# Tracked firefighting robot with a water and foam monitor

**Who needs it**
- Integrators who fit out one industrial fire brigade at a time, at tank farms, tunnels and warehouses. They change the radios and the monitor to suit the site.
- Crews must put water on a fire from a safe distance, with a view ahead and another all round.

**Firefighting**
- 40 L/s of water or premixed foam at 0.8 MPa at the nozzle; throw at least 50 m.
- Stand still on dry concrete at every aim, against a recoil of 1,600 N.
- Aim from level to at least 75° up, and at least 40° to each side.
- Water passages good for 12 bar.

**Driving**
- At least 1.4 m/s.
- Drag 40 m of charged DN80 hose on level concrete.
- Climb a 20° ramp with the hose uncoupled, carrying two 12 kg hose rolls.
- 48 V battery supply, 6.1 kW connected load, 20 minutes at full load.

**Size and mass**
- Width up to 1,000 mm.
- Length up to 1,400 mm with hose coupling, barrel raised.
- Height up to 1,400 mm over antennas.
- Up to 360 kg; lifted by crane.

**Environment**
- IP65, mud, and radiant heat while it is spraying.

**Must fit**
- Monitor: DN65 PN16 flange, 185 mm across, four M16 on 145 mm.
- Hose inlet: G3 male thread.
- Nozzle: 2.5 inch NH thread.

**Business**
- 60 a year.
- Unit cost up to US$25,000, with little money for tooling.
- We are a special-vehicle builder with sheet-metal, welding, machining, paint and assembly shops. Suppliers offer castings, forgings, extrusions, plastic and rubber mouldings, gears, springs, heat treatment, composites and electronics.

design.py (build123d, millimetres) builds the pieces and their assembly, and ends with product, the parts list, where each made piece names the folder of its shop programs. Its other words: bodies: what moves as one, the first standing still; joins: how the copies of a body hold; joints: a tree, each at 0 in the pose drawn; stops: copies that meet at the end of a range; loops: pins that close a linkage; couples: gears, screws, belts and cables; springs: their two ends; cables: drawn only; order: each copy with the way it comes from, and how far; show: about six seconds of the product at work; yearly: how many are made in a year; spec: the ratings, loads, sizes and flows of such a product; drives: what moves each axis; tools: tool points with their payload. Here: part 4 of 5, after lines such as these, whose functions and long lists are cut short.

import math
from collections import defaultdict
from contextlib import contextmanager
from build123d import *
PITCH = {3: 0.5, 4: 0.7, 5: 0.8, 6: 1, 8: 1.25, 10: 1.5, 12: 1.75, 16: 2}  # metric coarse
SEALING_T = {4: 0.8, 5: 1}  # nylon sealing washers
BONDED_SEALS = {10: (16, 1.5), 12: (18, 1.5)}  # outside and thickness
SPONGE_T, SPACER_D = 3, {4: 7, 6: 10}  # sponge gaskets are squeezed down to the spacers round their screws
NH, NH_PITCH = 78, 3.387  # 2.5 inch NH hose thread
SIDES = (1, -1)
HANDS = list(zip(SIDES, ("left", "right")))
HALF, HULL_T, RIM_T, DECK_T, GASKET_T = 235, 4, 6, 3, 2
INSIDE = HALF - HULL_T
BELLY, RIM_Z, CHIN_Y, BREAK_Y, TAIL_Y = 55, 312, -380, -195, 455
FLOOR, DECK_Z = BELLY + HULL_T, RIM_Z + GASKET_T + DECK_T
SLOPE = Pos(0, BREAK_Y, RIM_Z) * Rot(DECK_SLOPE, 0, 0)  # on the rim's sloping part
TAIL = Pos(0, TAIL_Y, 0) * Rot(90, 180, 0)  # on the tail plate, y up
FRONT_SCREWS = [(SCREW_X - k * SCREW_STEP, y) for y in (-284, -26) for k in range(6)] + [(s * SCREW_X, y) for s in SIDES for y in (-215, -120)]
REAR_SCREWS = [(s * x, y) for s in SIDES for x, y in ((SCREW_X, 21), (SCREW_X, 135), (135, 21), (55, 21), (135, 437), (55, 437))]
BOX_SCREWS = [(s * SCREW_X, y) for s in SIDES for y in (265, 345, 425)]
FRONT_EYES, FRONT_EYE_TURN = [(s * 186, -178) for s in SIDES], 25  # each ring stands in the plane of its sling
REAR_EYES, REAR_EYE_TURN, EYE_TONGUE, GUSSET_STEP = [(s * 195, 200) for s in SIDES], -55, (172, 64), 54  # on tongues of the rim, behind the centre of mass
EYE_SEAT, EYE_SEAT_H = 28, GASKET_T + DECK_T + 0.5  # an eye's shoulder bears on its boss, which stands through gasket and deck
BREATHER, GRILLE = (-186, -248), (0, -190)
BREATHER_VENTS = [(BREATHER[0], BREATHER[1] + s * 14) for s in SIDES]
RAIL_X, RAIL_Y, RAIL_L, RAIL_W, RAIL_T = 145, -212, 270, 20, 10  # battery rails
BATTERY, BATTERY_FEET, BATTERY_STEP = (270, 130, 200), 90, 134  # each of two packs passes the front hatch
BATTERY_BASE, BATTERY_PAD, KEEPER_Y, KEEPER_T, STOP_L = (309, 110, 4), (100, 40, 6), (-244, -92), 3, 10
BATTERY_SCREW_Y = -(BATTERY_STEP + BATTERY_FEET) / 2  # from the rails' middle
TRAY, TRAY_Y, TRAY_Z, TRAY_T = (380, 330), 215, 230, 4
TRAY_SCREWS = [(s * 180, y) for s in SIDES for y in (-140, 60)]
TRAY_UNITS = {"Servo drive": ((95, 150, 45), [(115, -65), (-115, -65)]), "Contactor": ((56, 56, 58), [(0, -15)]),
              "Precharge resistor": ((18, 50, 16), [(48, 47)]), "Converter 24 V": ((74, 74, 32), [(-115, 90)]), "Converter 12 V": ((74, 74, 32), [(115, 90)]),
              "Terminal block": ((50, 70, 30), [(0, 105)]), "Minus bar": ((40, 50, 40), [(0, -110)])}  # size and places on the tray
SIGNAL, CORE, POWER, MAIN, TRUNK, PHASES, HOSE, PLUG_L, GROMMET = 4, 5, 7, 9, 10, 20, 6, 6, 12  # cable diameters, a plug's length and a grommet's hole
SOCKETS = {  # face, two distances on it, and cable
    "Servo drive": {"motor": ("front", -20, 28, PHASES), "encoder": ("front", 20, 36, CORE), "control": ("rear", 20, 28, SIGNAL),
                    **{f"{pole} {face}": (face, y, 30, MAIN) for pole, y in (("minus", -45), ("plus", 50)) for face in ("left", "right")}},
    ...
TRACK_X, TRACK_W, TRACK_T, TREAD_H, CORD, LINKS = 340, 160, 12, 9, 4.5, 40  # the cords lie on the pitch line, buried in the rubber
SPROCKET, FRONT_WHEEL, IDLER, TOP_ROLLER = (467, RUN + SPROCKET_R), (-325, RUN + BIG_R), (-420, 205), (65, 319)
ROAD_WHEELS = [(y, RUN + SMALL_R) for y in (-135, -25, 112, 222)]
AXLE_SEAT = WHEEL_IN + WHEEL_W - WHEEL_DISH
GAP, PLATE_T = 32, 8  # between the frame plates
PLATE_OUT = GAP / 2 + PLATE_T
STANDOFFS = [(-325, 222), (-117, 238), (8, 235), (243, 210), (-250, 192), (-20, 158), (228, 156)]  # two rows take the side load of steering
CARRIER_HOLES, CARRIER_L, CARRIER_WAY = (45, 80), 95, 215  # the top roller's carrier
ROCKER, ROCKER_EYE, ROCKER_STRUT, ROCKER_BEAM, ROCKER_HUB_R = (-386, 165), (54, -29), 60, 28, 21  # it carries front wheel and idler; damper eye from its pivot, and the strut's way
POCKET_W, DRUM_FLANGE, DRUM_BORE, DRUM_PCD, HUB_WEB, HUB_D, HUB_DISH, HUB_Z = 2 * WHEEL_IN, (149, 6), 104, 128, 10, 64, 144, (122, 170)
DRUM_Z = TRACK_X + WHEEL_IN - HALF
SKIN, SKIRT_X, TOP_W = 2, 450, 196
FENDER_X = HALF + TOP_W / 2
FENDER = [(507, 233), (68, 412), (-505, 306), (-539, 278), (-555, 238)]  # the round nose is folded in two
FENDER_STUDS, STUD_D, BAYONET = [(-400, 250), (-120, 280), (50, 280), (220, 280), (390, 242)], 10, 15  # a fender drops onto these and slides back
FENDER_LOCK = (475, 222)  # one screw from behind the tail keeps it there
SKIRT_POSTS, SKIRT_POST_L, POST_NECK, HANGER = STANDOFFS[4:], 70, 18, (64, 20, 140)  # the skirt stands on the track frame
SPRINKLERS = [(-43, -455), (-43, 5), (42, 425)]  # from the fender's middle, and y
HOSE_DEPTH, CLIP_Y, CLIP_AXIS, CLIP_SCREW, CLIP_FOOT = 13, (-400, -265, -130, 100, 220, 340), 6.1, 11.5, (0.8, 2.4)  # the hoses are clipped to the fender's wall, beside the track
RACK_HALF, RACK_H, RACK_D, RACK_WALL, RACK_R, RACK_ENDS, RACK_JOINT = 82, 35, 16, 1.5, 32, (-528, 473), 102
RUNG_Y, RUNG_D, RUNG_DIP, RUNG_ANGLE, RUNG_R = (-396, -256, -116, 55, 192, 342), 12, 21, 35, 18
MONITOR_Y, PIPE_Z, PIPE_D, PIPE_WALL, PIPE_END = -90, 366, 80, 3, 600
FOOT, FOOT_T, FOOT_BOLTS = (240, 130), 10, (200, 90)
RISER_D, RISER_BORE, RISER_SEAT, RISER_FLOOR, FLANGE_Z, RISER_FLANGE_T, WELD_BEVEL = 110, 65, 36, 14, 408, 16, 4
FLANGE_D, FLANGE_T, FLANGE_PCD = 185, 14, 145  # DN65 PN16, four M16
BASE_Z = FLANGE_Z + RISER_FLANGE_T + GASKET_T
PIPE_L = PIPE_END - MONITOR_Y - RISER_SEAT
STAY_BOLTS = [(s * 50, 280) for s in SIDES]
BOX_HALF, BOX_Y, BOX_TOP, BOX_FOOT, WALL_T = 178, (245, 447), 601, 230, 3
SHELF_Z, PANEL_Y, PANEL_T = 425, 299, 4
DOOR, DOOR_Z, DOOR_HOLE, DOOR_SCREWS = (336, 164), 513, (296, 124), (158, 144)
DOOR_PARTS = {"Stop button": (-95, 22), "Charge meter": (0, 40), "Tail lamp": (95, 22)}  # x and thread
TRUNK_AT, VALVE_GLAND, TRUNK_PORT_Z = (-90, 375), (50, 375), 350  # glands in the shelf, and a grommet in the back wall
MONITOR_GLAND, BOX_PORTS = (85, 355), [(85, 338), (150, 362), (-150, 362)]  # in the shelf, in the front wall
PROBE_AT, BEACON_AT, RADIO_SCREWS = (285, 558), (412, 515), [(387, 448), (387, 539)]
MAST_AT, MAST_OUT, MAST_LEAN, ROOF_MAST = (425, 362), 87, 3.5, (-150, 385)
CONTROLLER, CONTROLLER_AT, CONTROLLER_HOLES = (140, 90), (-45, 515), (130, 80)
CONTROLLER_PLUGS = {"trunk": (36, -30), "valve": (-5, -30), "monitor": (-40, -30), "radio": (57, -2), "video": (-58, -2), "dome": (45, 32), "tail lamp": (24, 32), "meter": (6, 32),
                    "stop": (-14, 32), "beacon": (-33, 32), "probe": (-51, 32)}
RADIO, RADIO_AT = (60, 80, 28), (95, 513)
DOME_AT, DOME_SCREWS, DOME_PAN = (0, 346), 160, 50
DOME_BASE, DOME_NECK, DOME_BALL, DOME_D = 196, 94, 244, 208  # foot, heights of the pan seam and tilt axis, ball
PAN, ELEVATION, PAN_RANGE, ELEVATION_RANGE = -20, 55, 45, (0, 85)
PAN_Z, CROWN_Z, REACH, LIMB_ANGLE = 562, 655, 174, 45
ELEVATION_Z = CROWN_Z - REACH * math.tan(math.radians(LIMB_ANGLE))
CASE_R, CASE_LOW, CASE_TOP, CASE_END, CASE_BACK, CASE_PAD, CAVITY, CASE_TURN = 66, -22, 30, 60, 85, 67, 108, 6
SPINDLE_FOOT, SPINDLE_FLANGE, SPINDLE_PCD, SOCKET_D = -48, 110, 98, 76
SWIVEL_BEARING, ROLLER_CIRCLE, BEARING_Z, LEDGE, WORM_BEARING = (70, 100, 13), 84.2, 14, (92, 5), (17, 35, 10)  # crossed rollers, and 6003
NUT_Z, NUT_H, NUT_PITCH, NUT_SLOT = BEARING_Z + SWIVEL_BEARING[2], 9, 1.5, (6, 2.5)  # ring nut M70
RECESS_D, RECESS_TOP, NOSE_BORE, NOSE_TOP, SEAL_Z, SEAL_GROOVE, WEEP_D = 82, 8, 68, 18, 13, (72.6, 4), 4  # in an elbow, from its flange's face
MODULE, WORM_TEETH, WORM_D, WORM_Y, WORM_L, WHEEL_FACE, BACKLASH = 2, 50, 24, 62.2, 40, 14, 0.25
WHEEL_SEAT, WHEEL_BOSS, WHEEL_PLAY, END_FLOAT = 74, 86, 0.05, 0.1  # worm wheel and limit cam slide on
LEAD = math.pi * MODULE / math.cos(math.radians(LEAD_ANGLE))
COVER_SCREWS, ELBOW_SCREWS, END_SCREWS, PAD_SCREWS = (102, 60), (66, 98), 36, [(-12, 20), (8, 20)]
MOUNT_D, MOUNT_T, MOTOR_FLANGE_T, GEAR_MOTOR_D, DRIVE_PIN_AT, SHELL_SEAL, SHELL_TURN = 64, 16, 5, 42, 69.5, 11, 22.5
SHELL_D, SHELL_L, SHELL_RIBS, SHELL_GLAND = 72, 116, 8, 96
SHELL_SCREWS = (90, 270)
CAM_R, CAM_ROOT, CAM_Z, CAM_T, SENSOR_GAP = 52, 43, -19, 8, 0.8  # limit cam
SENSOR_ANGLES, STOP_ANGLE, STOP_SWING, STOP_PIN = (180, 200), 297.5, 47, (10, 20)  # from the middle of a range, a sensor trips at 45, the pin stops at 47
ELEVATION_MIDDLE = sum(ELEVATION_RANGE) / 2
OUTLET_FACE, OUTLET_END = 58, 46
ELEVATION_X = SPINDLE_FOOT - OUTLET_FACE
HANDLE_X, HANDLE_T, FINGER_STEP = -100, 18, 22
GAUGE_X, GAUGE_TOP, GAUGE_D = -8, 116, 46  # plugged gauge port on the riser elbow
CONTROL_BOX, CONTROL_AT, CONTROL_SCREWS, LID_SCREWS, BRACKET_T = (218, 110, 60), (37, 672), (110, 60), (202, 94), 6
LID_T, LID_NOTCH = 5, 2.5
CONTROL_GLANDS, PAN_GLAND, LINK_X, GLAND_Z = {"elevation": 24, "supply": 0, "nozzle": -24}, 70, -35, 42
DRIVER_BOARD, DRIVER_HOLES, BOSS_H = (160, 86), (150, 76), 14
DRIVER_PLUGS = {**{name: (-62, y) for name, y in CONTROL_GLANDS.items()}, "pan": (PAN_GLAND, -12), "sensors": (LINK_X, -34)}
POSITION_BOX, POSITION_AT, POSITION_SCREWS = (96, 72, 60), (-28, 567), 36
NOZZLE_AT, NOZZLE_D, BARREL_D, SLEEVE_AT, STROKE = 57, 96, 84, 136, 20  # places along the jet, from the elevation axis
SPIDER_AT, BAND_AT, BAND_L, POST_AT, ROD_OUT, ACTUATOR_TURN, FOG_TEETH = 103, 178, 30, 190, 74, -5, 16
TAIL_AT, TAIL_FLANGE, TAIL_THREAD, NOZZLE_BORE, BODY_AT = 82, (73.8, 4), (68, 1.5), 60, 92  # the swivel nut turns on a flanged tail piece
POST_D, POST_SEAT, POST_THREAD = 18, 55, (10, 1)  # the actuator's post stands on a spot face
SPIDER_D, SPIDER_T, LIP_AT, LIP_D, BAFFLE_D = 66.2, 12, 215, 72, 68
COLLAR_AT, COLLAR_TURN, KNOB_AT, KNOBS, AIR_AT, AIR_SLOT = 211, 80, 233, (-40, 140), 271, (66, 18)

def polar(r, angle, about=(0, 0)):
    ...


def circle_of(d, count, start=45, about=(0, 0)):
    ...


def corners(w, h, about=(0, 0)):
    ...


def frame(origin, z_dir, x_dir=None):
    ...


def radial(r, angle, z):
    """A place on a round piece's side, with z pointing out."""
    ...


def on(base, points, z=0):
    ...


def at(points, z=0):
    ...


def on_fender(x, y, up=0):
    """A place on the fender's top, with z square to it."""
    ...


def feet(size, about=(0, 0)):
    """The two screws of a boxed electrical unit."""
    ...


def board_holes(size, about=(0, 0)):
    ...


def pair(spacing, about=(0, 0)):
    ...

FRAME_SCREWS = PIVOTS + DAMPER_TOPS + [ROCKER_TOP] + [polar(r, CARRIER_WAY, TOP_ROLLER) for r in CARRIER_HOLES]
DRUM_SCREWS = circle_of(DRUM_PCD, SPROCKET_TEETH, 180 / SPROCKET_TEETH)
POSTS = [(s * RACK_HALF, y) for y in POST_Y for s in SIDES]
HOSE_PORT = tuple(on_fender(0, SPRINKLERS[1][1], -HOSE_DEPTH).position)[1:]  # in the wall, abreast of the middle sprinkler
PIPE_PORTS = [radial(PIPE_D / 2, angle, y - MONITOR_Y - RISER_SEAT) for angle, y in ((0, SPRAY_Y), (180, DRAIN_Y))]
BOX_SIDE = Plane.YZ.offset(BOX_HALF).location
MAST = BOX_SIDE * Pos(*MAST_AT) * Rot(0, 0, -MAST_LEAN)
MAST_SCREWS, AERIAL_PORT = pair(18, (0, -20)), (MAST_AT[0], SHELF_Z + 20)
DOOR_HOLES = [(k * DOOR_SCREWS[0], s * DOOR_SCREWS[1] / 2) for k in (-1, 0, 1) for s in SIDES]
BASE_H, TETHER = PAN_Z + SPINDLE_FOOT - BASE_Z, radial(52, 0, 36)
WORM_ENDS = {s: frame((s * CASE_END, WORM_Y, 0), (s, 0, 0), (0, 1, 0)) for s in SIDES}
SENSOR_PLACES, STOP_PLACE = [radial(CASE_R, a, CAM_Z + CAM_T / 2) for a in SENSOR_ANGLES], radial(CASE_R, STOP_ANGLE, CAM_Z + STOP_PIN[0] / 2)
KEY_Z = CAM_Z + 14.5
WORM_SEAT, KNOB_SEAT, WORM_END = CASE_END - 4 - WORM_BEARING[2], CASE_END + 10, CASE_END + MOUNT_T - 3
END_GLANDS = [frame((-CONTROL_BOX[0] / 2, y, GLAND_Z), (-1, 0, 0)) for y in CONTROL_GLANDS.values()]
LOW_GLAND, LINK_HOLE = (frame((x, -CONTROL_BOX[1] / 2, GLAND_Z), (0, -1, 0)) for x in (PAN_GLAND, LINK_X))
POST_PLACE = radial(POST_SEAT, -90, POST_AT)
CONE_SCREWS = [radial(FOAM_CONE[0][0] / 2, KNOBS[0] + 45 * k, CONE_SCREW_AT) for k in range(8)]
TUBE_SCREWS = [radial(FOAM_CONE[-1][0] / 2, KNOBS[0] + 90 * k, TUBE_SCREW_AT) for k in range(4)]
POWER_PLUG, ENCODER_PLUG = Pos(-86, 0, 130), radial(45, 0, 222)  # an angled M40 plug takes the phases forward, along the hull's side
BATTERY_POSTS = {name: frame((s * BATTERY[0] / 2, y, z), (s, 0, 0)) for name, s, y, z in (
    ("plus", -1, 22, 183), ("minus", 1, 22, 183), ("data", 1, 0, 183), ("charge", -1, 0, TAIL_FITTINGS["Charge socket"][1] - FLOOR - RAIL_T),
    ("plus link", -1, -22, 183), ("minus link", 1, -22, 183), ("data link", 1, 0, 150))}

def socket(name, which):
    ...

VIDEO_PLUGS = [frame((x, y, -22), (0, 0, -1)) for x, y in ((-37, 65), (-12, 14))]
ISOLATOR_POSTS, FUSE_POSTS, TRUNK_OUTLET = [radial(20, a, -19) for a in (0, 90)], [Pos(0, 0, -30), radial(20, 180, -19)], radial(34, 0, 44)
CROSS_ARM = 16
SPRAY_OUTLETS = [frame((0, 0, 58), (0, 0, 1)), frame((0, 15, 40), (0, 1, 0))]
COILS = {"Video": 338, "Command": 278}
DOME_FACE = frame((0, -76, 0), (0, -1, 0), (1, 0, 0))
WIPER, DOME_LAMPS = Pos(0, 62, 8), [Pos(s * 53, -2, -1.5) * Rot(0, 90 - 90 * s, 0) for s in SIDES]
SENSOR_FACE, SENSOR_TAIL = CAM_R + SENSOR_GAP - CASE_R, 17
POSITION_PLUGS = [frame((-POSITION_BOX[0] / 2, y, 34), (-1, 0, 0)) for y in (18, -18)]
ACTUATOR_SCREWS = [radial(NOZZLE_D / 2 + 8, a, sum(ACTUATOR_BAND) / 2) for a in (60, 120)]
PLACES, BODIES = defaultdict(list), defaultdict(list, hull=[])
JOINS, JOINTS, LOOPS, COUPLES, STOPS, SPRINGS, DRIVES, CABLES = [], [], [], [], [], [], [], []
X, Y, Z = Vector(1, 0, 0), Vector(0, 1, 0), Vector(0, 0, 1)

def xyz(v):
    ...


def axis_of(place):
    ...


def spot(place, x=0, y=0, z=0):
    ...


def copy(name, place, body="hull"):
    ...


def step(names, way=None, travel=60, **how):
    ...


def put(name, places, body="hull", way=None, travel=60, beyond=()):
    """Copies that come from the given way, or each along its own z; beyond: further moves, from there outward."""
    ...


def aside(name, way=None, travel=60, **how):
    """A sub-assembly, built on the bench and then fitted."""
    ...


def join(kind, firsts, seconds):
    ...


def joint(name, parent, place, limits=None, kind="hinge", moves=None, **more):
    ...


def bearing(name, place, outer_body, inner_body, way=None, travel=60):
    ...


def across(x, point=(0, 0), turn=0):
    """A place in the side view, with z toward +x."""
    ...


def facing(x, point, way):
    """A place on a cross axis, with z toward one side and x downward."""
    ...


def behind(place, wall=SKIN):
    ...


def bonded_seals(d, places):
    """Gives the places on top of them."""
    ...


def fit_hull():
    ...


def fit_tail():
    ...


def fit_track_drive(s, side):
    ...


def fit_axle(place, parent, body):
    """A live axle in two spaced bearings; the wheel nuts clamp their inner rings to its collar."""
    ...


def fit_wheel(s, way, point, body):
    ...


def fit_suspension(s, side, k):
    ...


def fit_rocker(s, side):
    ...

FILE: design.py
def fit_track_unit(s, side):
    x, out, drive, shaft = s * TRACK_X, X * s, f"{side} track", facing(s * HALF, SPROCKET, s)
    wheels = {f"{side} idler": IDLER, f"{side} front wheel": FRONT_WHEEL, f"{side} top roller": TOP_ROLLER} | {f"{side} road wheel {k + 1}": p for k, p in enumerate(ROAD_WHEELS)}
    with aside(f"{side} frame", out, 200):
        put("Inner plate", across(x - s * (GAP + PLATE_T) / 2 - PLATE_T / 2))
        with aside(f"{side} top roller carrier", out, 120):
            put("Wheel carrier", across(x, TOP_ROLLER, CARRIER_WAY))
            fit_axle(across(x, TOP_ROLLER), "hull", f"{side} top roller")
        for k in range(len(ROAD_WHEELS)):
            fit_suspension(s, side, k)
        fit_rocker(s, side)
        put("Frame spacer", [facing(x - s * GAP / 2, p, s) for p in STANDOFFS])
        put("Outer plate", across(x + s * (GAP + PLATE_T) / 2 - PLATE_T / 2), way=out, travel=80)
        put("Cap screw M8x50", [facing(x + s * PLATE_OUT, p, s) for p in FRAME_SCREWS])
        put("Bolt M10x50", facing(x + s * PLATE_OUT, ROCKER, s))
        for body, point in wheels.items():
            fit_wheel(s, -s, point, body)
    put("Bolt M12x70", [facing(x + s * PLATE_OUT, p, s) for p in STANDOFFS if p not in SKIRT_POSTS], travel=80)
    put("Skirt post", [facing(x + s * PLATE_OUT, p, s) for p in SKIRT_POSTS])
    put("Bolt M12x140", [facing(x + s * (PLATE_OUT + SKIRT_POST_L), p, s) for p in SKIRT_POSTS], travel=150)
    with aside(f"{side} belt", out, 200):  # the sprocket is laid into the track, and both slide on together
        sprocket = put("Sprocket", shaft, drive)
        track = put("Track", across(x), way=out, travel=140)
        put("Sprocket hub", shaft, drive, travel=80)
        put("Cap screw M8x25", on(shaft, DRUM_SCREWS, DRUM_Z + HUB_WEB), drive)
    put("End washer", shaft * Pos(0, 0, HUB_Z[1]), drive)
    put("Bolt M10x25", shaft * Pos(0, 0, HUB_Z[1] + 5), drive)
    for body, point in wheels.items():
        COUPLES.append({"follows": body, "drive": drive, "between": fit_wheel(s, s, point, body) + sprocket, "belt": track[0]})


def on_wall(s, y):
    """A place on the hoses' line along a fender's wall, with z toward the track and x away from the top."""
    place = on_fender(s * (HALF + SKIN), y, -HOSE_DEPTH)
    return frame(place.position, X * s, -axis_of(place))


def cross_clips(s):
    """Where a hose crosses the track to a sprinkler on the far side, a clip holds it up to the top; its x, by the sprinkler's y."""
    return {y: s * (FENDER_X - 20) for x, y in SPRINKLERS if x * s > 0}


def fit_fender(s, side):
    top = Pos(s * FENDER_X, 0, 0)
    with aside(f"{side} fender", path=[[0, -BAYONET, 0], [0, 0, 400]]):
        sheet = put("Fender top", top)
        wall = put("Fender wall", across(s * (HALF + SKIN / 2) - SKIN / 2), way=X * -s)
        with aside(f"{side} skirt", X * s):
            skirt = put(f"{side.title()} skirt", across(s * SKIRT_X))
            hangers = [frame((s * (SKIRT_X - SKIN - HANGER[1]), y + BAYONET / 2, z), X * s, Y * s) for y, z in SKIRT_POSTS]
            join("weld", put("Skirt hanger", hangers, way=X * -s), skirt)
        join("weld", sheet, wall + skirt)
        join("press", put("Clinch nut", facing(s * (HALF + SKIN), FENDER_LOCK, s)), wall)
        hose_line = [on_wall(s, y) for y in CLIP_Y] + [behind(on_fender(x, y)) * Rot(0, 0, 90) for y, x in cross_clips(s).items()]
        studs = [p * Pos(CLIP_SCREW, 0) for p in hose_line]
        for k, stud in enumerate(studs):
            join("weld", put("Weld stud", stud, travel=20), wall if k < len(CLIP_Y) else sheet)
        put("Hose clip", studs, travel=20)
        put("Lock nut M5", [p * Pos(0, 0, CLIP_FOOT[1]) for p in studs], travel=20)
        for p in SPRINKLERS:
            put("Sprinkler", top * on_fender(*p))
            put("Thin nut M10", top * on_fender(*p, -SKIN) * Rot(180, 0, 0), travel=25)
        with aside(f"{side} rack", Z, 80):
            hoops = put("Front hoop", top) + put("Rear hoop", top, way=Plane(on_fender(0, RACK_JOINT)).y_dir)
            join("weld", hoops[:1], hoops[1:])
            for name, x, y, up in [("Rack rung", 0, y, RACK_H) for y in RUNG_Y] + [("Rack post", x, y, 0) for x, y in POSTS]:
                place = top * on_fender(x, y, up)
                join("weld", put(name, place, way=-axis_of(place)), [hoops[y > RACK_JOINT]])
        put("Button screw M6x12", [top * on_fender(*p, -SKIN) * Rot(180, 0, 0) for p in POSTS], travel=20)
        port = on_wall(s, SPRINKLERS[1][1])
        put("Hose cross", port, travel=20, beyond=[Z * -40])
        put("Thin nut M10", behind(port), travel=25)
    put("Button screw M6x12", facing(s * INSIDE, FENDER_LOCK, -s))


def fit_tray():
    tray = Pos(0, TRAY_Y, TRAY_Z)
    with aside("power tray", Z, 100):
        put("Power tray", tray)
        for name, (size, places) in TRAY_UNITS.items():
            put(name, on(tray, places, TRAY_T))
            put("Cap screw M4x8", on(tray, [p for place in places for p in feet(size, place)], TRAY_T + 3))
    put("Button screw M6x12", on(tray, TRAY_SCREWS, TRAY_T))


def fit_batteries():
    """The rear pack slides under the keepers to its stops; the front one presses it there, and is screwed down under the hatch."""
    for s in SIDES:
        pack = Pos(0, RAIL_Y + s * BATTERY_STEP / 2, FLOOR + RAIL_T)
        path = [[0, -303 - pack.position.Y, 0], [0, 0, 143], [0, -40, 0], [0, -40, 50.5], [0, -400, 0]]
        battery = step([copy("Battery", pack)], path=path)
        if s > 0:
            join("glue", put("Battery pad", pack * frame((0, -BATTERY[1] / 2, 40), -Y, X), beyond=[Z * 300]), battery)
    put("Cap screw M8x12", at(pair(2 * RAIL_X, (0, RAIL_Y + BATTERY_SCREW_Y)), FLOOR + RAIL_T + BATTERY_BASE[2]), travel=260)


def fit_eyes(deck, eyes, turn):
    put("Lifting eye", [p * Rot(0, 0, 90 + s * turn) for s, p in zip(SIDES, on(deck, eyes, EYE_SEAT_H))])


def fit_front_deck():
    top = GASKET_T + DECK_T
    put("Front gasket", SLOPE, travel=20, beyond=[Y * -400])
    with aside("front deck", path=[xyz(axis_of(SLOPE) * 40), [0, -400, 0]]):
        deck = put("Front deck", SLOPE * Pos(0, 0, GASKET_T))
        join("glue", deck, put("Sounder", SLOPE * Pos(*GRILLE, GASKET_T), way=-axis_of(SLOPE)))
    put("Button screw M6x12", on(SLOPE, FRONT_SCREWS, top))
    join("glue", put("Vent patch", on(SLOPE, BREATHER_VENTS, top)), deck)
    put("Breather cap", SLOPE * Pos(*BREATHER, top))
    put("Button screw M6x25", SLOPE * Pos(*BREATHER, top + 12))
    fit_eyes(SLOPE, FRONT_EYES, FRONT_EYE_TURN)


def fit_rear_deck():
    """It carries no wire, and slides in under the feed pipe."""
    put("Rear gasket", Pos(0, 0, RIM_Z), travel=EYE_SEAT_H + 0.2, beyond=[Y * 720])
    put("Rear deck", Pos(0, 0, RIM_Z + GASKET_T), travel=EYE_SEAT_H + 0.2 - GASKET_T, beyond=[Y * 720])
    put("Button screw M6x12", at(REAR_SCREWS, DECK_Z))
    fit_eyes(Pos(0, 0, RIM_Z), REAR_EYES, REAR_EYE_TURN)
    put("Pipe stay", TAIL, travel=38, beyond=[Z * -80, Y * 300])
    put("Cap screw M8x16", on(TAIL, STAY_BOLTS, RIM_T))
    put("Hose coupling", PIPE * Pos(0, 0, PIPE_L + 20))


PIPE = frame((0, MONITOR_Y + RISER_SEAT, PIPE_Z), Y, X)
SPRAY_VALVE = frame(spot(PIPE * PIPE_PORTS[0], z=28), X, Z)


def fit_pipework():
    with aside("pipework", Z, 150):
        riser = put("Riser", Pos(0, MONITOR_Y, RIM_Z))
        pipe = put("Feed pipe", PIPE)
        join("weld", riser, pipe + put("Riser foot", Pos(0, MONITOR_Y, RIM_Z), way=-Z) + put("Riser flange", Pos(0, MONITOR_Y, FLANGE_Z)))
        join("weld", pipe, put("Port socket", [PIPE * p for p in PIPE_PORTS]) + put("Inlet nipple", PIPE * Pos(0, 0, PIPE_L)))
        put("Spray valve", SPRAY_VALVE)
    put("Bolt M12x30", at(corners(*FOOT_BOLTS, (0, MONITOR_Y)), RIM_Z + FOOT_T))
    put("Drain cock", PIPE * PIPE_PORTS[1] * Pos(0, 0, 28) * Rot(0, 0, 180))  # lets off the pressure; the pipe drains through the coupling


BACK, PANEL = (Pos(0, y - TAIL_Y, 0) * TAIL for y in (BOX_Y[1] - WALL_T, PANEL_Y))
DOOR_PLACE = BACK * Pos(0, DOOR_Z, WALL_T + GASKET_T)
MASTS = {"Video": MAST * frame((0, 0, MAST_OUT), Y, Z), "Command": Pos(*ROOF_MAST, BOX_TOP + GASKET_T)}
DOME = Pos(*DOME_AT, BOX_TOP + GASKET_T)
BALL = DOME * Pos(0, 0, DOME_BALL) * Rot(0, 0, DOME_PAN)


def fit_rear_box():
    with aside("rear box", Z, 150):
        shell = put("Box shell", Pos())
        join("press", put("Clinch nut", [behind(p) for p in on(DOME, corners(DOME_SCREWS, DOME_SCREWS), -GASKET_T) + on(MAST, MAST_SCREWS)]), shell)
        walls = put("Box panel", PANEL, way=-Z, travel=290) + put("Box shelf", Pos(0, 0, SHELF_Z), way=Y, travel=210)
        walls += put("Box front", Plane.XZ.offset(-BOX_Y[0] - WALL_T).location)
        with aside("box back", Y):
            walls += put("Box back", BACK)
            join("press", put("Clinch nut", [behind(p, 0) for p in on(BACK * Pos(0, DOOR_Z), DOOR_HOLES)]), walls[-1:])
        join("weld", shell, walls)
        join("weld", walls[1:2], walls[:1] + walls[2:])
        glands = at([TRUNK_AT, MONITOR_GLAND, VALVE_GLAND], SHELF_Z + SKIN)
        put("Gland M16", glands, travel=40, beyond=[Y * 150])
        put("Gland nut", [behind(p) for p in glands], travel=20)
        put("Grommet 12x8x3", on(PLACES["Box front"][0], BOX_PORTS, WALL_T))
        put("Grommet 12x4x2", BOX_SIDE * Pos(*AERIAL_PORT))
        put("Grommet 16x10x3", BACK * Pos(-TRUNK_AT[0], TRUNK_PORT_Z, WALL_T))
        put("Video radio", BOX_SIDE * Pos(*RADIO_SCREWS[0], -SKIN), way=Z, travel=20, beyond=[X * -50, Y * 150])
        put("Sealing washer M5", on(BOX_SIDE, RADIO_SCREWS))
        put("Button screw M5x10", on(BOX_SIDE, RADIO_SCREWS, SEALING_T[5]))
        probe, beacon = bonded_seals(12, on(BOX_SIDE, [PROBE_AT, BEACON_AT]))
        put("Heat probe", probe)
        step([copy("Beacon body", beacon), copy("Beacon lens", beacon)], X)
        put("Thin nut M12", behind(probe, SKIN + BONDED_SEALS[12][1]), travel=26, beyond=[Y * 40, X * -50, Y * 150])
        put("Thin nut M12", behind(beacon, SKIN + BONDED_SEALS[12][1]), beyond=[Y * 80])
    put("Button screw M6x16", at(BOX_SCREWS, DECK_Z + SKIN))
    put("Trunk plug", PLACES["Trunk socket"][0])
    put("Antenna bracket", MAST)
    put("Button screw M6x12", on(MAST, MAST_SCREWS, HULL_T), travel=20)
    put("Antenna gasket", Pos(*ROOF_MAST, BOX_TOP))
    for (name, mast), wall in zip(MASTS.items(), (HULL_T, GASKET_T + SKIN)):
        step([copy(f"{name} antenna foot", mast), copy(f"{name} whip", mast), copy(f"{name} antenna coil", mast * Pos(0, 0, COILS[name]))], axis_of(mast))
        put("Thin nut M12", behind(mast, wall), travel=32, beyond=[X * 20, Y * 120])
    holes = board_holes(CONTROLLER_HOLES, CONTROLLER_AT)
    put("Board standoff", on(PANEL, holes, PANEL_T), travel=160)
    put("Controller board", PANEL * Pos(*CONTROLLER_AT, PANEL_T + 10), travel=160)
    put("Cap screw M3x6", on(PANEL, holes, PANEL_T + 11.6), travel=160)
    put("Command radio", PANEL * Pos(*RADIO_AT, PANEL_T), travel=160)
    put("Cap screw M4x8", on(PANEL, feet(RADIO, RADIO_AT), PANEL_T + 3), travel=160)
    put("Door gasket", DOOR_PLACE * Pos(0, 0, -GASKET_T))
    put("Gasket spacer M6", on(DOOR_PLACE, DOOR_HOLES, -GASKET_T))
    with aside("door", Y):
        put("Door", DOOR_PLACE)
        for name, (x, thread) in DOOR_PARTS.items():
            put(name, DOOR_PLACE * Pos(x, 0, WALL_T))
            put(f"Panel nut M{thread}", behind(DOOR_PLACE * Pos(x, 0), 0))
    put("Button screw M6x16", on(DOOR_PLACE, DOOR_HOLES, WALL_T))

    fork, face = DOME * Pos(0, 0, DOME_NECK) * Rot(0, 0, DOME_PAN), BALL * DOME_FACE
    unit = [copy("Dome base", DOME), copy("Dome fork", fork, "camera fork"), copy("Dome ball", BALL, "camera ball"), copy("Dome lens", face, "camera ball"),
            *[copy("Dome lamp", face * p, "camera ball") for p in DOME_LAMPS], copy("Dome wiper", face * WIPER, "camera ball")]
    put("Dome gasket", DOME * Pos(0, 0, -GASKET_T))
    step(unit, Z)
    put("Cap screw M6x30", on(DOME, corners(DOME_SCREWS, DOME_SCREWS), 22), travel=35)
    joint("camera pan", "hull", fork, moves="camera fork")
    joint("camera tilt", "camera fork", BALL * Rot(0, -90, 0), (-15, 90), moves="camera ball")
    DRIVES.extend([{"joint": "camera pan", "by": unit[:2], "rated": 2, "peak": 3, "speed": 60}, {"joint": "camera tilt", "by": unit[1:3], "rated": 1.5, "peak": 2, "speed": 40}])


TURRET = Pos(0, MONITOR_Y, 0) * Rot(0, 0, PAN)
TRUNNION = TURRET * Pos(0, -REACH, ELEVATION_Z)
BARREL = TRUNNION * Rot(90 - ELEVATION, 0, 0)
NOZZLE = BARREL * Rot(0, 0, ACTUATOR_TURN)
SWIVELS = {"pan": TURRET * Pos(0, 0, PAN_Z), "elevation": TRUNNION * frame((ELEVATION_X, 0, 0), -X, (0, *polar(-1, LIMB_ANGLE - CASE_TURN)))}
MOTOR_END = {"pan": 1, "elevation": -1}
BRACKET = TURRET * across(CASE_PAD)
CONTROL, POSITION = on(BRACKET, [CONTROL_AT, POSITION_AT], BRACKET_T)


def motor_gland(name):
    return SWIVELS[name] * WORM_ENDS[MOTOR_END[name]] * radial(SHELL_D / 2, 0, SHELL_GLAND + 2)


def fit_swivel(name, inner_body, turn, **rating):
    """The case is part of the turret; the spindle, turned by an angle, belongs to the other link."""
    case, side, worm_body = SWIVELS[name], MOTOR_END[name], f"{name} worm"
    spindle = case * Rot(0, 0, turn)
    with aside(f"{name} spindle", axis_of(case)):
        put("Spindle", spindle, inner_body)
        put("O-ring 71x3", behind(spindle, 5 - SPINDLE_FOOT), inner_body)
    put("Cap screw M6x20", on(spindle, circle_of(SPINDLE_PCD, 4), SPINDLE_FOOT + 8), inner_body, travel=110)
    with aside(f"{name} cover", axis_of(case), 100):
        put("Swivel cover", case, "turret")
        put("O-ring 85x2", case * Pos(0, 0, -26.35), "turret")
    put("Key 6x6x28", spindle * radial(WHEEL_SEAT / 2 - 3.5, 0, KEY_Z), inner_body)
    put("Limit cam", spindle * Pos(0, 0, CAM_Z), inner_body, travel=80)
    wheel = put("Worm wheel", spindle, inner_body, travel=80)
    put("Bearing spacer", spindle, inner_body, travel=50)
    housing = put("Gear case", case, "turret", travel=80)
    put("Cap screw M5x55", on(case, corners(*COVER_SCREWS), CASE_TOP - 6), "turret", travel=80)
    bearing("Swivel bearing", case * Pos(0, 0, BEARING_Z), "turret", inner_body)  # both rings slide in, h6 and H7, and are clamped by their faces
    with aside(f"{name} ring nut", axis_of(case)):
        put("Ring nut", spindle * Pos(0, 0, NUT_Z), inner_body)
        put("O-ring 78x2", spindle * Pos(0, 0, NUT_Z + 3.85), inner_body)
    join("press", put("Stop pin", case * STOP_PLACE * Pos(0, 0, -STOP_PIN[1]), "turret", travel=25), housing)

    line = case * frame((0, WORM_Y, 0), X * side, Y)
    worm, drive_end, hand_end = line * Rot(0, 0, 180 + side * WORM_TEETH * (turn - 90)), case * WORM_ENDS[side], case * WORM_ENDS[-side]
    thread = step([copy("Worm", worm, worm_body)], axis_of(line), 150, lead=LEAD, at=xyz(line.position))
    for end in (drive_end, hand_end):
        _, inner = bearing("Worm bearing", end * Pos(0, 0, WORM_SEAT - CASE_END), "turret", worm_body)
        join("press", inner, thread)
    with aside(f"{name} motor mount", axis_of(drive_end)):
        put("Motor mount", drive_end, "turret")
        put("O-ring 60x2", drive_end * Pos(0, 0, SHELL_SEAL + 1.35), "turret")
    motor = [copy(f"{name.title()} motor", drive_end * Pos(0, 0, MOUNT_T), "turret"), copy(f"{name.title()} motor shaft", worm * Pos(0, 0, CASE_END + MOUNT_T), worm_body)]
    with aside(f"{name} gear motor", axis_of(drive_end)):
        step(motor, axis_of(drive_end))
        join("press", put("Drive pin", worm * radial(8, 0, DRIVE_PIN_AT), worm_body), motor[1:])
    put("Cap screw M4x30", on(drive_end, corners(END_SCREWS, END_SCREWS), MOUNT_T + MOTOR_FLANGE_T), "turret", travel=130)
    with aside(f"{name} motor cover", axis_of(drive_end), 140):
        join("glue", put("Motor shell", drive_end * Pos(0, 0, 2), "turret"), put("Shell cap", drive_end * Pos(0, 0, 2 + SHELL_L), "turret"))
    put("Button screw M4x10", [drive_end * radial(SHELL_D / 2, a, 7) for a in SHELL_SCREWS], "turret", travel=14)
    put("Gland M12", motor_gland(name), "turret", travel=12)
    with aside(f"{name} worm cap", axis_of(hand_end), 35):
        join("press", put("Worm cap", hand_end, "turret"), put("Lip seal 10x22x7", behind(hand_end, -4), "turret"))
    put("Cap screw M4x16", on(hand_end, corners(END_SCREWS, END_SCREWS), 8), "turret", travel=25)
    put("Hand knob", behind(worm, KNOB_SEAT), worm_body, travel=20)
    put("Set screw M4x8", worm * radial(12, 0, -KNOB_SEAT - 8), worm_body, travel=12)
    put("Grease nipple", case * radial(CASE_BACK, 90, 0), "turret", travel=12)
    put("Limit sensor", [case * p for p in SENSOR_PLACES], "turret", travel=16)
    COUPLES.append({"follows": worm_body, "drive": name, "ratio": -WORM_TEETH, "between": thread + wheel})
    DRIVES.append({"joint": name, "by": motor, **rating})
    return line


def fit_nozzle():
    """The finished nozzle goes straight onto the outlet; only its swivel nut is turned."""
    with aside("nozzle", axis_of(BARREL)):
        put("Nozzle body", NOZZLE, "barrel")
        put("Stem spider", NOZZLE * Pos(0, 0, SPIDER_AT), "barrel", -axis_of(BARREL))
        put("Baffle stem", NOZZLE, "barrel", travel=160)
        put("Thin nut M12", behind(NOZZLE, -SPIDER_AT), "barrel")
        with aside("nozzle swivel", -axis_of(BARREL)):
            put("Swivel nut", NOZZLE, "barrel")
            put("Nozzle tail", NOZZLE, "barrel", -axis_of(BARREL))
        put("Nozzle gasket", behind(NOZZLE, -TAIL_AT), "barrel")
        put("O-ring 79x3", NOZZLE * Pos(0, 0, 182), "barrel")
        with aside("sleeve", axis_of(BARREL), 110):
            put("Pattern sleeve", NOZZLE, "sleeve")
            put("Sleeve band", NOZZLE, "sleeve", -axis_of(BARREL), 100)
            put("Actuator post", NOZZLE * POST_PLACE, "sleeve")
        actuator = step([copy("Actuator case", NOZZLE, "barrel"), copy("Actuator rod", NOZZLE * Pos(0, -ROD_OUT), "sleeve")], -axis_of(BARREL))
        put("Set screw M6x8", [NOZZLE * p for p in ACTUATOR_SCREWS], "barrel", travel=15)
        put("Lock nut M5", NOZZLE * Pos(0, -ROD_OUT, POST_AT + 6), "sleeve")
    collar = BARREL * Rot(0, 0, COLLAR_TURN)
    with aside("foam tube", axis_of(BARREL)):
        put("Foam collar", collar, "sleeve")
        put("Foam cone", collar, "sleeve")
        put("Foam tube", collar, "sleeve")
        put("Button screw M4x8", [collar * p for p in CONE_SCREWS + TUBE_SCREWS], "sleeve", travel=15)
    put("Clamp knob", [collar * radial(55, a, KNOB_AT) for a in KNOBS], "sleeve", travel=30)
    DRIVES.append({"joint": "pattern", "by": actuator, "rated": 400, "peak": 500, "speed": 5})

def fit_monitor():
    base = Pos(0, MONITOR_Y, BASE_Z)
    put("Flange gasket", base * Pos(0, 0, -GASKET_T))
    put("Monitor base", base)
    put("Washer M16", on(base, circle_of(FLANGE_PCD, 4), FLANGE_T), travel=110)
    put("Bolt M16x35", on(base, circle_of(FLANGE_PCD, 4), FLANGE_T + 3), travel=110)
    put("Tether eye", base * TETHER * Rot(0, 0, 90), travel=20)
    worms = {"pan": fit_swivel("pan", "hull", -PAN, rated=40, peak=50, speed=24)}  # 2 N m, times 50, at 40 %; the bridge's limit sets the peak
    with aside("waterway", Z, 150):
        elbow = put("Riser elbow", SWIVELS["pan"] * Pos(0, 0, CASE_TOP), "turret")
        bend = put("Return bend", SWIVELS["elevation"] * Pos(0, 0, CASE_TOP) * Rot(0, 0, -CASE_TURN), "turret")
        join("weld", elbow, bend + put("Handle", TURRET * across(HANDLE_X, (0, CROWN_Z)), "turret", Z))  # TIG
        put("Gauge plug", SWIVELS["pan"] * Pos(GAUGE_X, 0, CASE_TOP + GAUGE_TOP), "turret")
        put("O-ring 67x3", [behind(case, -CASE_TOP - SEAL_Z) for case in SWIVELS.values()], "turret")
    put("Cap screw M6x20", on(SWIVELS["pan"], corners(*ELBOW_SCREWS), CASE_TOP + 11), "turret")
    with aside("elevation swivel", -axis_of(SWIVELS["elevation"]), 20):
        outlet = put("Outlet elbow", BARREL * frame((-OUTLET_FACE, 0, 0), X, -Z), "barrel")
        join("weld", outlet, put("Outlet stub", BARREL, "barrel"))  # TIG
        worms["elevation"] = fit_swivel("elevation", "barrel", ELEVATION - ELEVATION_MIDDLE, rated=100, peak=125, speed=7.2)  # 5 N m, times 50, at 40 %
    put("Cap screw M6x20", on(SWIVELS["elevation"], corners(*ELBOW_SCREWS), CASE_TOP + 11), "turret")
    fit_nozzle()

    put("Box bracket", BRACKET, "turret")
    put("Sunk screw M6x16", on(BRACKET * Pos(0, PAN_Z), PAD_SCREWS, BRACKET_T), "turret")
    put("Position module", POSITION, "turret")
    put("Cap screw M4x60", on(POSITION, pair(POSITION_SCREWS), POSITION_BOX[2] - 5), "turret", travel=70)
    with aside("control box", axis_of(CONTROL), 80):
        put("Control box", CONTROL, "turret")
        put("Grommet 12x4x3", CONTROL * LINK_HOLE * Pos(0, 0, -1), "turret")
    put("Sealing washer M4", on(CONTROL, corners(*CONTROL_SCREWS), 4), "turret", travel=70)
    put("Button screw M4x10", on(CONTROL, corners(*CONTROL_SCREWS), 4 + SEALING_T[4]), "turret", travel=70)
    put("Gland M12", [CONTROL * p for p in END_GLANDS + [LOW_GLAND]], "turret", travel=12)
    put("Board standoff", on(CONTROL, board_holes(DRIVER_HOLES), 4), "turret", travel=70)
    put("Driver board", CONTROL * Pos(0, 0, BOSS_H), "turret")
    put("Cap screw M3x6", on(CONTROL, board_holes(DRIVER_HOLES), BOSS_H + 1.6), "turret")
    lid = CONTROL * Pos(0, 0, CONTROL_BOX[2])
    put("Lid gasket", lid, "turret")
    put("Gasket spacer M4", on(lid, corners(*LID_SCREWS)), "turret")
    put("Control lid", lid * Pos(0, 0, GASKET_T), "turret")
    put("Button screw M4x12", on(lid, corners(*LID_SCREWS), GASKET_T + LID_T - LID_NOTCH), "turret")

    joint("pan", "hull", SWIVELS["pan"], (-PAN_RANGE - PAN, PAN_RANGE - PAN), moves="turret")
    joint("elevation", "turret", SWIVELS["elevation"], [a - ELEVATION for a in ELEVATION_RANGE], moves="barrel")
    joint("pattern", "barrel", NOZZLE * Pos(0, 0, BAND_AT), (-STROKE, 0), "slide", "sleeve")
    for name, line in worms.items():
        joint(f"{name} worm", "turret", line)


fit_hull()
for hand in HANDS:
    fit_track_drive(*hand)
fit_tail()
for hand in HANDS:
    fit_track_unit(*hand)
    fit_fender(*hand)
fit_tray()
fit_batteries()
fit_pipework()
fit_rear_deck()
fit_rear_box()
fit_monitor()
fit_front_deck()


# ---------------------------------------------------------------- cables and hoses

def along(place, *distances):
    return [spot(place, z=z) for z in distances]


def run(d, body, *corners):
    """Points and directions along corners that are rounded to 3.5 d. None repeats the corner before, ... the last one."""
    points = [Vector(corners[0])]
    for corner in corners[1:]:
        points.append(Vector(*[before if c is None else last if c is ... else c for c, before, last in zip(corner, points[-1], corners[-1])]))
    ways = [(b - a).normalized() for a, b in zip(points, points[1:])]
    through = [(points[0], ways[0])]
    for corner, way, onward in zip(points[1:], ways, ways[1:]):
        angle, radius = way.get_angle(onward), 3.5 * d
        if angle > 0.1:
            pivot, count = Axis((0, 0, 0), way.cross(onward)), math.ceil(angle / 31)
            outward = way.rotate(pivot, -90) * radius
            centre = corner - way * radius * math.tan(math.radians(angle / 2)) - outward
            through += [(centre + outward.rotate(pivot, angle * k / count), way.rotate(pivot, angle * k / count)) for k in range(count + 1)]
    return [[body, xyz(p), xyz(way)] for p, way in through + [(points[-1], ways[-1])]]


def coil(body, start, end, radius, turns):
    """It begins a third of a turn in, where the lead from above runs into it."""
    base, rise = frame(start, end - start, X), (end - start).length / turns
    places = [base * Rot(0, 0, 30 * k) * frame((radius, 0, rise * k / 12), (0, math.tau * radius, rise)) for k in range(4, 12 * turns + 1)]
    return [[body, xyz(p.position), xyz(axis_of(p))] for p in places]


def cable(d, through):
    CABLES.append({"d": d, "finish": "black rubber", "through": through})


def lead(d, *corners, body="hull"):
    cable(d, run(d, body, *corners))


def plug(name, which, k=0):
    return spot(PLACES[name][k] * socket(name, which), z=PLUG_L)


def pin(which):
    return spot(PLACES["Controller board"][0], *CONTROLLER_PLUGS[which], 1.6)


def wire_hull():
    pack, second = ({which: spot(place * p, z=14) for which, p in BATTERY_POSTS.items()} for place in PLACES["Battery"])
    feed, switched = (spot(PLACES["Isolator"][0] * p) for p in ISOLATOR_POSTS)
    fuse_in, fuse_out = (spot(PLACES["Fuse"][0] * p) for p in FUSE_POSTS)
    hub = {which: plug("Terminal block", which) for which in SOCKETS["Terminal block"]}
    for d, which, x in ((MAIN, "plus link", -190), (MAIN, "minus link", 190), (SIGNAL, "data link", 170)):
        lead(d, pack[which], (x, None, None), (None, ..., None), second[which])
    lead(MAIN, pack["plus"], (-185, None, None), (None, -52, None), (..., None, ...), fuse_in)
    lead(MAIN, fuse_out, feed)
    lead(MAIN, switched, (None, None, ...), (None, 285, None), (..., 250, None), plug("Contactor", "in"))
    lead(MAIN, pack["minus"], (185, None, None), (None, -56, None), (..., None, None), plug("Minus bar", "battery"))
    lead(POWER, pack["charge"], (-180, None, None), (None, -55, None), (..., None, None), spot(PLACES["Charge socket"][0], z=-30))
    lead(SIGNAL, pack["data"], (200, None, None), (None, -45, 275), (..., None, None), (None, 25, None), (None, 70, 300), (None, ..., None), hub["battery"])
    lead(CORE, plug("Contactor", "coil"), hub["contactor"])
    for post in ("live", "switched"):
        lead(MAIN, plug("Contactor", post), hub[post])
    lead(CORE, plug("Minus bar", "return"), (None, None, 299), (..., ..., None), hub["return"])
    lead(SIGNAL, plug("Precharge resistor", "lead"), (..., None, None), hub["precharge"])
    for volts in ("24 V", "12 V"):
        for way in ("in", "out"):
            lead(CORE, plug(f"Converter {volts}", way), hub[f"{volts} {way}"])
    floor = [(None, 392, None), (None, None, FLOOR + 4), (None, -371, None)]  # the loom to the nose runs under the packs
    for k, (s, side) in enumerate(HANDS):
        motor, inboard = PLACES["Motor stator"][k], HANDS[1 - k][1]
        lead(MAIN, plug("Contactor", side), plug("Servo drive", f"plus {inboard}", k))
        lead(MAIN, plug("Minus bar", side), plug("Servo drive", f"minus {inboard}", k))
        lead(PHASES, spot(motor * POWER_PLUG), (None, -10, None), (..., None, ...), plug("Servo drive", "motor", k))
        lead(CORE, spot(motor * ENCODER_PLUG, z=14), (s * 38, None, None), (None, 10, None), (s * 60, None, ...), (..., None, None), plug("Servo drive", "encoder", k))
        lead(SIGNAL, plug("Servo drive", "control", k), (None, 248, None), (None, None, 292), (..., ..., None), hub[f"{side} drive"])
        lead(SIGNAL, hub[f"{side} lamp"], *floor, (None, None, 120), *along(PLACES["Lamp body"][k], -90, -30))
    lead(SIGNAL, hub["camera"], *floor, (None, None, ...), spot(PLACES["Driving camera"][0], hub["camera"].X, 20, 28))
    lead(SIGNAL, hub["sounder"], *floor, *along(PLACES["Sounder"][0] * Pos(hub["sounder"].X, 12), -53, -24))
    lead(TRUNK, hub["trunk"], (None, 375, None), (..., 411, ...), spot(PLACES["Trunk socket"][0], z=-30))
    lead(TRUNK, spot(PLACES["Trunk plug"][0] * TRUNK_OUTLET), (TRUNK_AT[0], None, None), (None, None, TRUNK_PORT_Z), (*TRUNK_AT, None), (None, None, ...), (..., None, None), pin("trunk"))


def wire_rear_box():
    for name, which, back in (("Stop button", "stop", 45), ("Charge meter", "meter", 30), ("Tail lamp", "tail lamp", 35)):
        lead(SIGNAL, *along(PLACES[name][0], -back, -back - 20), (..., 365, ...), pin(which))
    lead(SIGNAL, *along(PLACES["Beacon body"][0], -12, -40), (..., 350, ...), pin("beacon"))
    lead(SIGNAL, *along(PLACES["Heat probe"][0], -16, -31), (None, 340, None), (..., None, ...), pin("probe"))
    lead(POWER, spot(DOME, z=-14), (None, None, ...), pin("dome"))
    lead(SIGNAL, plug("Command radio", "data"), (None, 355, None), (..., None, None), pin("radio"))
    lead(SIGNAL, plug("Command radio", "aerial"), (None, ..., None), (..., None, None), spot(MASTS["Command"], z=-14))
    video, aerial = (PLACES["Video radio"][0] * p for p in VIDEO_PLUGS)
    lead(SIGNAL, spot(video, z=PLUG_L), (..., None, None), pin("video"))
    lead(SIGNAL, *along(aerial, PLUG_L, 22), (None, *AERIAL_PORT), (200, None, None), *along(MASTS["Video"] * radial(13, 180, 20), 50, 0))
    lead(SIGNAL, spot(SPRAY_VALVE, 30, 14, 26), (None, VALVE_GLAND[1], None), (..., None, None), (None, None, ...), pin("valve"))


def lay_hoses():
    """From the valve to a cross in each fender's wall, along the wall in clips, and straight across to each sprinkler."""
    left, right = (spot(SPRAY_VALVE * p, z=10) for p in SPRAY_OUTLETS)
    starts = {1: [left, (160, None, None), (None, 320, None)], -1: [right, (None, 320, None), (None, None, 414), (-60, None, None)]}
    for s, (x, z), cross in zip(SIDES, BOX_PORTS[1:], PLACES["Hose cross"]):
        lead(HOSE, *starts[s], (x, 285, z), (None, 150, None), (s * 185, *HOSE_PORT), spot(cross, z=-CROSS_ARM))
        for k, (head, y) in enumerate(SPRINKLERS):
            start = [spot(cross, 0, s * (k - 1) * CROSS_ARM, CLIP_AXIS), *[spot(on_wall(s, p), z=CLIP_AXIS) for p in (FENDER[1][0] - 4, y) if p <= y]] if k != 1 else [spot(cross, z=CROSS_ARM)]
            held = [on_fender(cross_clips(s)[y] + s * by, y, -deep).position for by, deep in ((-40, HOSE_DEPTH), (-15, SKIN + CLIP_AXIS), (15, SKIN + CLIP_AXIS), (40, HOSE_DEPTH))
                    if y in cross_clips(s)]
            lead(HOSE, *start, *held, on_fender(s * (FENDER_X - 5) + head, y, -HOSE_DEPTH).position)


def into_box(gland, which):
    """From a plug on the driver board out through a gland."""
    x, y = DRIVER_PLUGS[which]
    return [spot(CONTROL, x, y, BOSS_H + 1.6), spot(CONTROL, x, y, GLAND_Z), spot(CONTROL * gland)]


def wire_monitor():
    def turret(*corners):
        return [spot(TURRET, *corner) for corner in corners]

    elevation, supply, nozzle = END_GLANDS
    into_motor = (GEAR_MOTOR_D - SHELL_D) / 2
    deck = run(POWER, "hull", pin("monitor"), (None, MONITOR_GLAND[1], None), (None, None, BOX_PORTS[0][1]), (None, 110, None), (None, 45, DECK_Z + 4.5), (None, 0, None), (-70, 0, DECK_Z + 4.5))
    over = turret((-60, 108, 612), (-30, 108, 612), (54, 60, 612), (54, -60, 690), (54, -118, 690))  # from the slack loop over the gear case
    cable(POWER, deck + run(POWER, "turret", *over, spot(CONTROL * supply, z=50), *into_box(supply, "supply")[::-1]))
    lead(CORE, *into_box(elevation, "elevation"), spot(CONTROL * elevation, z=66), *turret((40, -150, 640), (-50, -130, 682)), *along(motor_gland("elevation"), 40, into_motor), body="turret")
    lead(CORE, *into_box(LOW_GLAND, "pan"), spot(CONTROL * LOW_GLAND, z=42), *turret((120, 145, 570)), *along(motor_gland("pan"), 47, into_motor), body="turret")
    lead(SIGNAL, *into_box(LINK_HOLE, "sensors"), (None, None, POSITION_AT[1] + POSITION_BOX[1] / 2), body="turret")
    high, low = (POSITION * p for p in POSITION_PLUGS)
    for s, pan_sensor, elevation_sensor in zip(SIDES, PLACES["Limit sensor"][:2], PLACES["Limit sensor"][2:]):
        up, tail = Pos(0, 0, 2.5 * s), (SENSOR_TAIL + 24, SENSOR_TAIL)
        lead(SIGNAL, *along(up * high, 20, 42), *turret((60, -100, 590 + 2.5 * s), (0, -90, 562 + 3 * s)), *along(elevation_sensor, *tail), body="turret")
        lead(SIGNAL, *along(up * low, 20, 37), *turret((75, -113, 565 + 2.5 * s), (55, -80, 545 + 3 * s), (-108 - 4 * s, -72, 547 + 3 * s)), *along(pan_sensor, *tail), body="turret")
    cable(SIGNAL, run(SIGNAL, "turret", *into_box(nozzle, "nozzle"), spot(CONTROL * nozzle, z=55), *turret((120, -140, 600), (112, -140, 565)))
          + coil("turret", *turret((85, -128, 535), (75, -160, 452)), 13, 8) + run(SIGNAL, "barrel", *along(NOZZLE * Pos(68, 14), 40, 60)))


wire_hull()
wire_rear_box()
lay_hoses()
wire_monitor()


# ---------------------------------------------------------------- materials, finishes and bought names

RED, DEEP_RED, BLACK, WHITE, RUBBER, ANODISED = "#e8302c paint", "#b81c24 paint", "#26282a paint", "white paint", "black rubber", "#2c2e30 anodised"
S235, DC01, C45, AL, AL_SHEET, A356, SS, EPDM = ("mild steel S235", "steel DC01", "steel C45", "aluminium 6061-T6", "aluminium 5052-H32", "aluminium A356", "stainless steel 304", "rubber EPDM")
MADE = {
    (S235, RED): ["Hull tub", "Hull side", "Hull rim", "Cross member", "Monitor seat", "Battery rail", "Battery keeper", "Battery stop", "Tray tab", "Towing eye", "Camera shelf", "Front deck",
                  "Rear deck", "Standoff", "Fender stud", "Fender lug", "Wall boss", "Eye boss", "Eye gusset", "Drive pad", "Pipe stay", "Front hoop", "Rear hoop", "Rack rung", "Rack post",
                  "Box front", "Box back", "Box panel", "Door"],
    (DC01, RED): ["Fender top", "Fender wall", "Left skirt", "Right skirt", "Skirt hanger", "Box shell", "Box shelf"],
    (S235, BLACK): ["Inner plate", "Outer plate", "Antenna bracket"],
    (S235, "zinc steel"): ["Frame spacer", "Axle spacer", "End washer", "Pinion washer", "Skirt post"],
    (C45, "zinc steel"): ["Sprocket shaft"],
    ("alloy steel 42CrMo4", "zinc steel"): ["Wheel axle"],
    ("structural steel S355", "zinc steel"): ["Limit cam", "Bearing spacer"],
    ("stainless steel 420", "stainless steel"): ["Pivot sleeve", "Rocker sleeve", "Seal sleeve", "Worm"],
    ("case-hardening steel 16MnCr5", "steel"): ["Pinion", "Drive gear"],
    (C45, BLACK): ["Sprocket hub"],
    ("spring steel", "zinc steel"): ["Spring"],
    (SS, RED): ["Riser foot", "Riser", "Riser flange", "Feed pipe", "Port socket", "Inlet nipple"],
    (SS, "stainless steel"): ["Spindle", "Nozzle tail", "Stem spider", "Actuator post"],
    ("phosphor bronze", "bronze"): ["Ring nut"],
    (AL, "aluminium"): ["Lamp bezel", "Window bezel", "Spoked wheel", "Motor mount", "Sleeve band"],
    (AL, ANODISED): ["Suspension arm", "Wheel carrier", "Rocker", "Eccentric", "Wheel hub", "Hand knob", "Control box", "Box bracket", "Nozzle body", "Baffle stem", "Pattern sleeve",
                     "Swivel nut", "Left drive case", "Right drive case", "Drive lid", "Sprocket"],
    (AL, RED): ["Breather cap", "Monitor base"],
    (AL, DEEP_RED): ["Swivel cover", "Gear case", "Worm cap", "Shell cap", "Outlet stub", "Handle"],
    ("aluminium 6063-T6", DEEP_RED): ["Motor shell"],
    (A356, DEEP_RED): ["Riser elbow", "Return bend", "Outlet elbow"],
    (AL, "#55585a paint"): ["Foam collar", "Foam cone", "Foam tube"],
    (AL_SHEET, "aluminium"): ["Power tray"],
    (AL, "#c8d0d2 paint"): ["Control lid"],
    (EPDM, RUBBER): ["Front gasket", "Rear gasket", "Lamp gasket", "Window gasket", "Dome gasket", "Flange gasket", "Antenna gasket", "Nozzle gasket"],
    ("foam", RUBBER): ["Door gasket", "Lid gasket", "Battery pad"],  # closed-cell EPDM sponge
    ("rubber CR", RUBBER): ["Tyre"],
    ("FR4", "green"): ["Controller board", "Driver board"],
}


def thread(d, z0, z1, male=True, pitch=None, places=(Pos(),)):
    return [{"male": male, "d": d, "pitch": pitch or PITCH[d], "from": xyz(spot(p, z=z0)), "to": xyz(spot(p, z=z1))} for p in places]


def unit(bought, material, finish, grams, threads=(), **more):
    return {"bought": bought, "material": material, "finish": finish, "grams": grams, **({"threads": threads} if threads else {}), **more}


MADE_THREADS = {
    "Outlet stub": thread(NH, 62, TAIL_AT - 3, True, NH_PITCH), "Swivel nut": thread(NH, NOZZLE_AT, TAIL_AT - 4, False, NH_PITCH),
    "Nozzle tail": thread(TAIL_THREAD[0], BODY_AT - 2, SPIDER_AT - 2, True, TAIL_THREAD[1]), "Nozzle body": thread(TAIL_THREAD[0], BODY_AT, SPIDER_AT - 2, False, TAIL_THREAD[1]),
    "Baffle stem": thread(12, SPIDER_AT - 10, SPIDER_AT + SPIDER_T + 4), "Stem spider": thread(12, 0, SPIDER_T, False),
    "Actuator post": thread(POST_THREAD[0], -6, -1.5, True, POST_THREAD[1]), "Pattern sleeve": thread(POST_THREAD[0], 0, -7.5, False, POST_THREAD[1], [POST_PLACE]),
    "Spindle": thread(SWIVEL_BEARING[0], NUT_Z + 0.5, NUT_Z + NUT_H, True, NUT_PITCH), "Ring nut": thread(SWIVEL_BEARING[0], 0, NUT_H, False, NUT_PITCH),
    "Wheel axle": thread(12, AXLE_SEAT, AXLE_SEAT + 14, places=[Pos(), Rot(180, 0, 0)]),
}
STANDARDS = {"Cap screw": "ISO4762", "Button screw": "ISO7380", "Sunk screw": "ISO10642", "Bolt": "ISO4017", "Set screw": "ISO4026", "Thin nut": "ISO4035", "Lock nut": "ISO7040",
             "Washer": "ISO7089", "Sealing washer": "NYLON", "Gland": "GLAND", "O-ring": "ORING"}
REDUCER, SERVO = "right-angle planetary reducer 120 frame, 16:1, 260 N m", "brushless servo motor 130 frame, 48 V 2.4 kW, 3000 rpm, 7.7 N m, with 15 N m spring brake and encoder"
DAMPER, PTZ = "oil damper for a coil spring, 130 between eyes, stroke 22", "vehicle pan-tilt camera 12 V 30 W, IP66, with stepper motors, illuminators and wiper"
ACTUATOR, LAMP, BEACON = "nozzle linear actuator 24 V, 400 N, stroke 20, IP67", "LED driving lamp 12 V 10 W, IP67", "LED beacon 12 V 3 W, IP66"
GEAR_MOTORS = {"Pan": "planetary gear motor 42 mm with flange, 24 V, 200 rpm, 2 N m, encoder, cross-drilled shaft", "Elevation": "planetary gear motor 42 mm with flange, 24 V, 60 rpm, 5 N m, encoder, cross-drilled shaft"}
BEARINGS = {"Wheel": ("double-row ball bearing 3202-2RS, 15 x 35 x 15.9", 66), "Shaft": ("ball bearing 6208-2RS, 40 x 80 x 18", 370), "Gear": ("ball bearing 6007-2RS, 35 x 62 x 14", 155),
            "Swivel": ("crossed roller bearing 70 x 100 x 13, split outer ring, 27.7 kN", 350), "Worm": ("stainless ball bearing 6003-2RS, 17 x 35 x 10", 39)}
ANTENNAS = {"Command": "whip antenna 433 MHz", "Video": "whip antenna 580 MHz"}
BOUGHT = {
    **{name: {"bought": f"{STANDARDS[kind]} {size}", **({} if kind in ("O-ring", "Sealing washer") else {"finish": "stainless steel"})}
       for name in PLACES for kind, size in [name.rpartition(" ")[::2]] if kind in STANDARDS and size != "nut"},
    **{name: unit(f"parallel key DIN6885 A {name[4:].replace('x', ' x ')}", C45, "steel", round(0.0073 * math.prod(map(int, name[4:].split("x"))))) for name in PLACES if name.startswith("Key")},
    **{f"{name} bearing {ring}": unit(bought, "bearing steel", "steel", round(grams * share)) for name, (bought, grams) in BEARINGS.items() for ring, share in (("outer", 0.7), ("inner", 0.3))},
    **{name: unit(f"rubber grommet {name[8:].replace('x', ' x ')}", EPDM, RUBBER, 1, flexible=True) for name in PLACES if name.startswith("Grommet")},
    "Clinch nut": {"bought": "CLINCH M6"},
    "Stop pin": {"bought": "ISO2338 10x20"},
    "Dowel": {"bought": "ISO2338 6x20"},
    **{f"Bonded seal {part} M{d}": unit(f"bonded seal M{d}, {d + 0.7} x {outside} x {thick}, nitrile, 400 bar", *made_of, round(share * outside * thick, 2))
       for d, (outside, thick) in BONDED_SEALS.items() for part, made_of, share in (("ring", ("steel", "zinc steel"), 0.04), ("lip", ("rubber NBR", RUBBER), 0.003))},
    **{f"Gasket spacer M{d}": unit(f"round spacer for M{d}, {outside} x {GASKET_T}", "brass", "nickel", d / 8) for d, outside in SPACER_D.items()},
    **{name: unit("hexagon screw plug DIN 910 M12 x 1.5 with captive seal", SS, "stainless steel", 20, thread(12, -9, 0, True, 1.5)) for name in ("Gauge plug", "Oil plug")},
    "Track": unit("endless rubber track 160 x 59 x 40, flame-retardant, with buried steel cords and fabric-faced drive lugs", "rubber CR", RUBBER, 10000, flexible=True),
    "Worm wheel": unit("hobbed worm wheel, module 2, 50 teeth, for a single right-hand start, CuSn12, bored 74 H7 with keyway 6", "phosphor bronze", "bronze", 560),
    "Weld stud": unit("weld stud M5 x 10, ISO 13918 PT, stainless A2", SS, "stainless steel", 1.6, thread(5, CLIP_FOOT[0], 10)),
    "Hose clip": unit("P-clip 6 mm, band 12 wide, rubber-lined stainless steel, M5", SS, "stainless steel", 5),
    "Hose cross": unit("bulkhead cross fitting M10 for 6 mm hose, 16 bar", "brass", "nickel", 35, thread(10, -CROSS_ARM, 0)),
    "Damper pin": unit("centre-grooved pin ISO 8742 8 x 16, stainless", SS, "stainless steel", 6),
    "Drive pin": unit("slotted spring pin ISO 8752 3 x 16, heavy duty, 6.32 kN", "spring steel", "blackened steel", 0.53),
    "Axle nut": unit("flange nut DIN6923 M12, serrated", "zinc steel", "zinc steel", 20, thread(12, 0, 12, False)),
    "Gland nut": unit("gland locknut M16 x 1.5", "brass", "nickel", 3, thread(16, 0, 3, False, 1.5)),
    **{f"Panel nut M{d}": unit(f"panel nut M{d} x 1.5", "PA6", "black plastic", d // 8, thread(d, 0, 5, False, 1.5)) for d in (22, 40)},
    "Board standoff": unit("hexagon standoff M3 x 10, stud 4", "brass", "brass", 2, thread(3, 0, -4) + thread(3, 10, 3, False)),
    "Arm bush": unit("flanged sintered bush 12 x 18 x 12, flange 24 x 3", "sintered bronze", "bronze", 15),
    "Rocker bush": unit("flanged sintered bush 20 x 26 x 15, flange 32 x 3", "sintered bronze", "bronze", 27),
    "Wheel circlip": unit("bore circlip DIN 472 35 x 1.5, groove 37 x 1.6", "spring steel", "blackened steel", 3.3, flexible=True),
    "Shaft circlip": unit("bore circlip DIN 472 80 x 2.5, groove 83.5 x 2.65", "spring steel", "blackened steel", 22, flexible=True),
    "Lip seal 50x72x8": unit("rotary shaft seal 50 x 72 x 8, type AS, nbr", "rubber", RUBBER, 30),
    "Lip seal 10x22x7": unit("rotary shaft seal 10 x 22 x 7, type A, nbr", "rubber", RUBBER, 4),
    "Vent patch": unit("adhesive vent patch 11.4 mm, acrylic membrane on nylon, IP67", "acrylic", "white plastic", 0.1),
    "Grease nipple": unit("stainless cone grease nipple M6", SS, "stainless steel", 3, thread(6, -5.5, 0)),
    "Lifting eye": unit("delta eye bolt M12, 340 kg, stainless A2", SS, "stainless steel", 115, thread(12, -20, 0)),
    "Tether eye": unit("ring bolt M8, stainless A2", SS, "stainless steel", 38, thread(8, -12, 0)),
    "Damper body": unit(DAMPER, "steel", BLACK, 140),
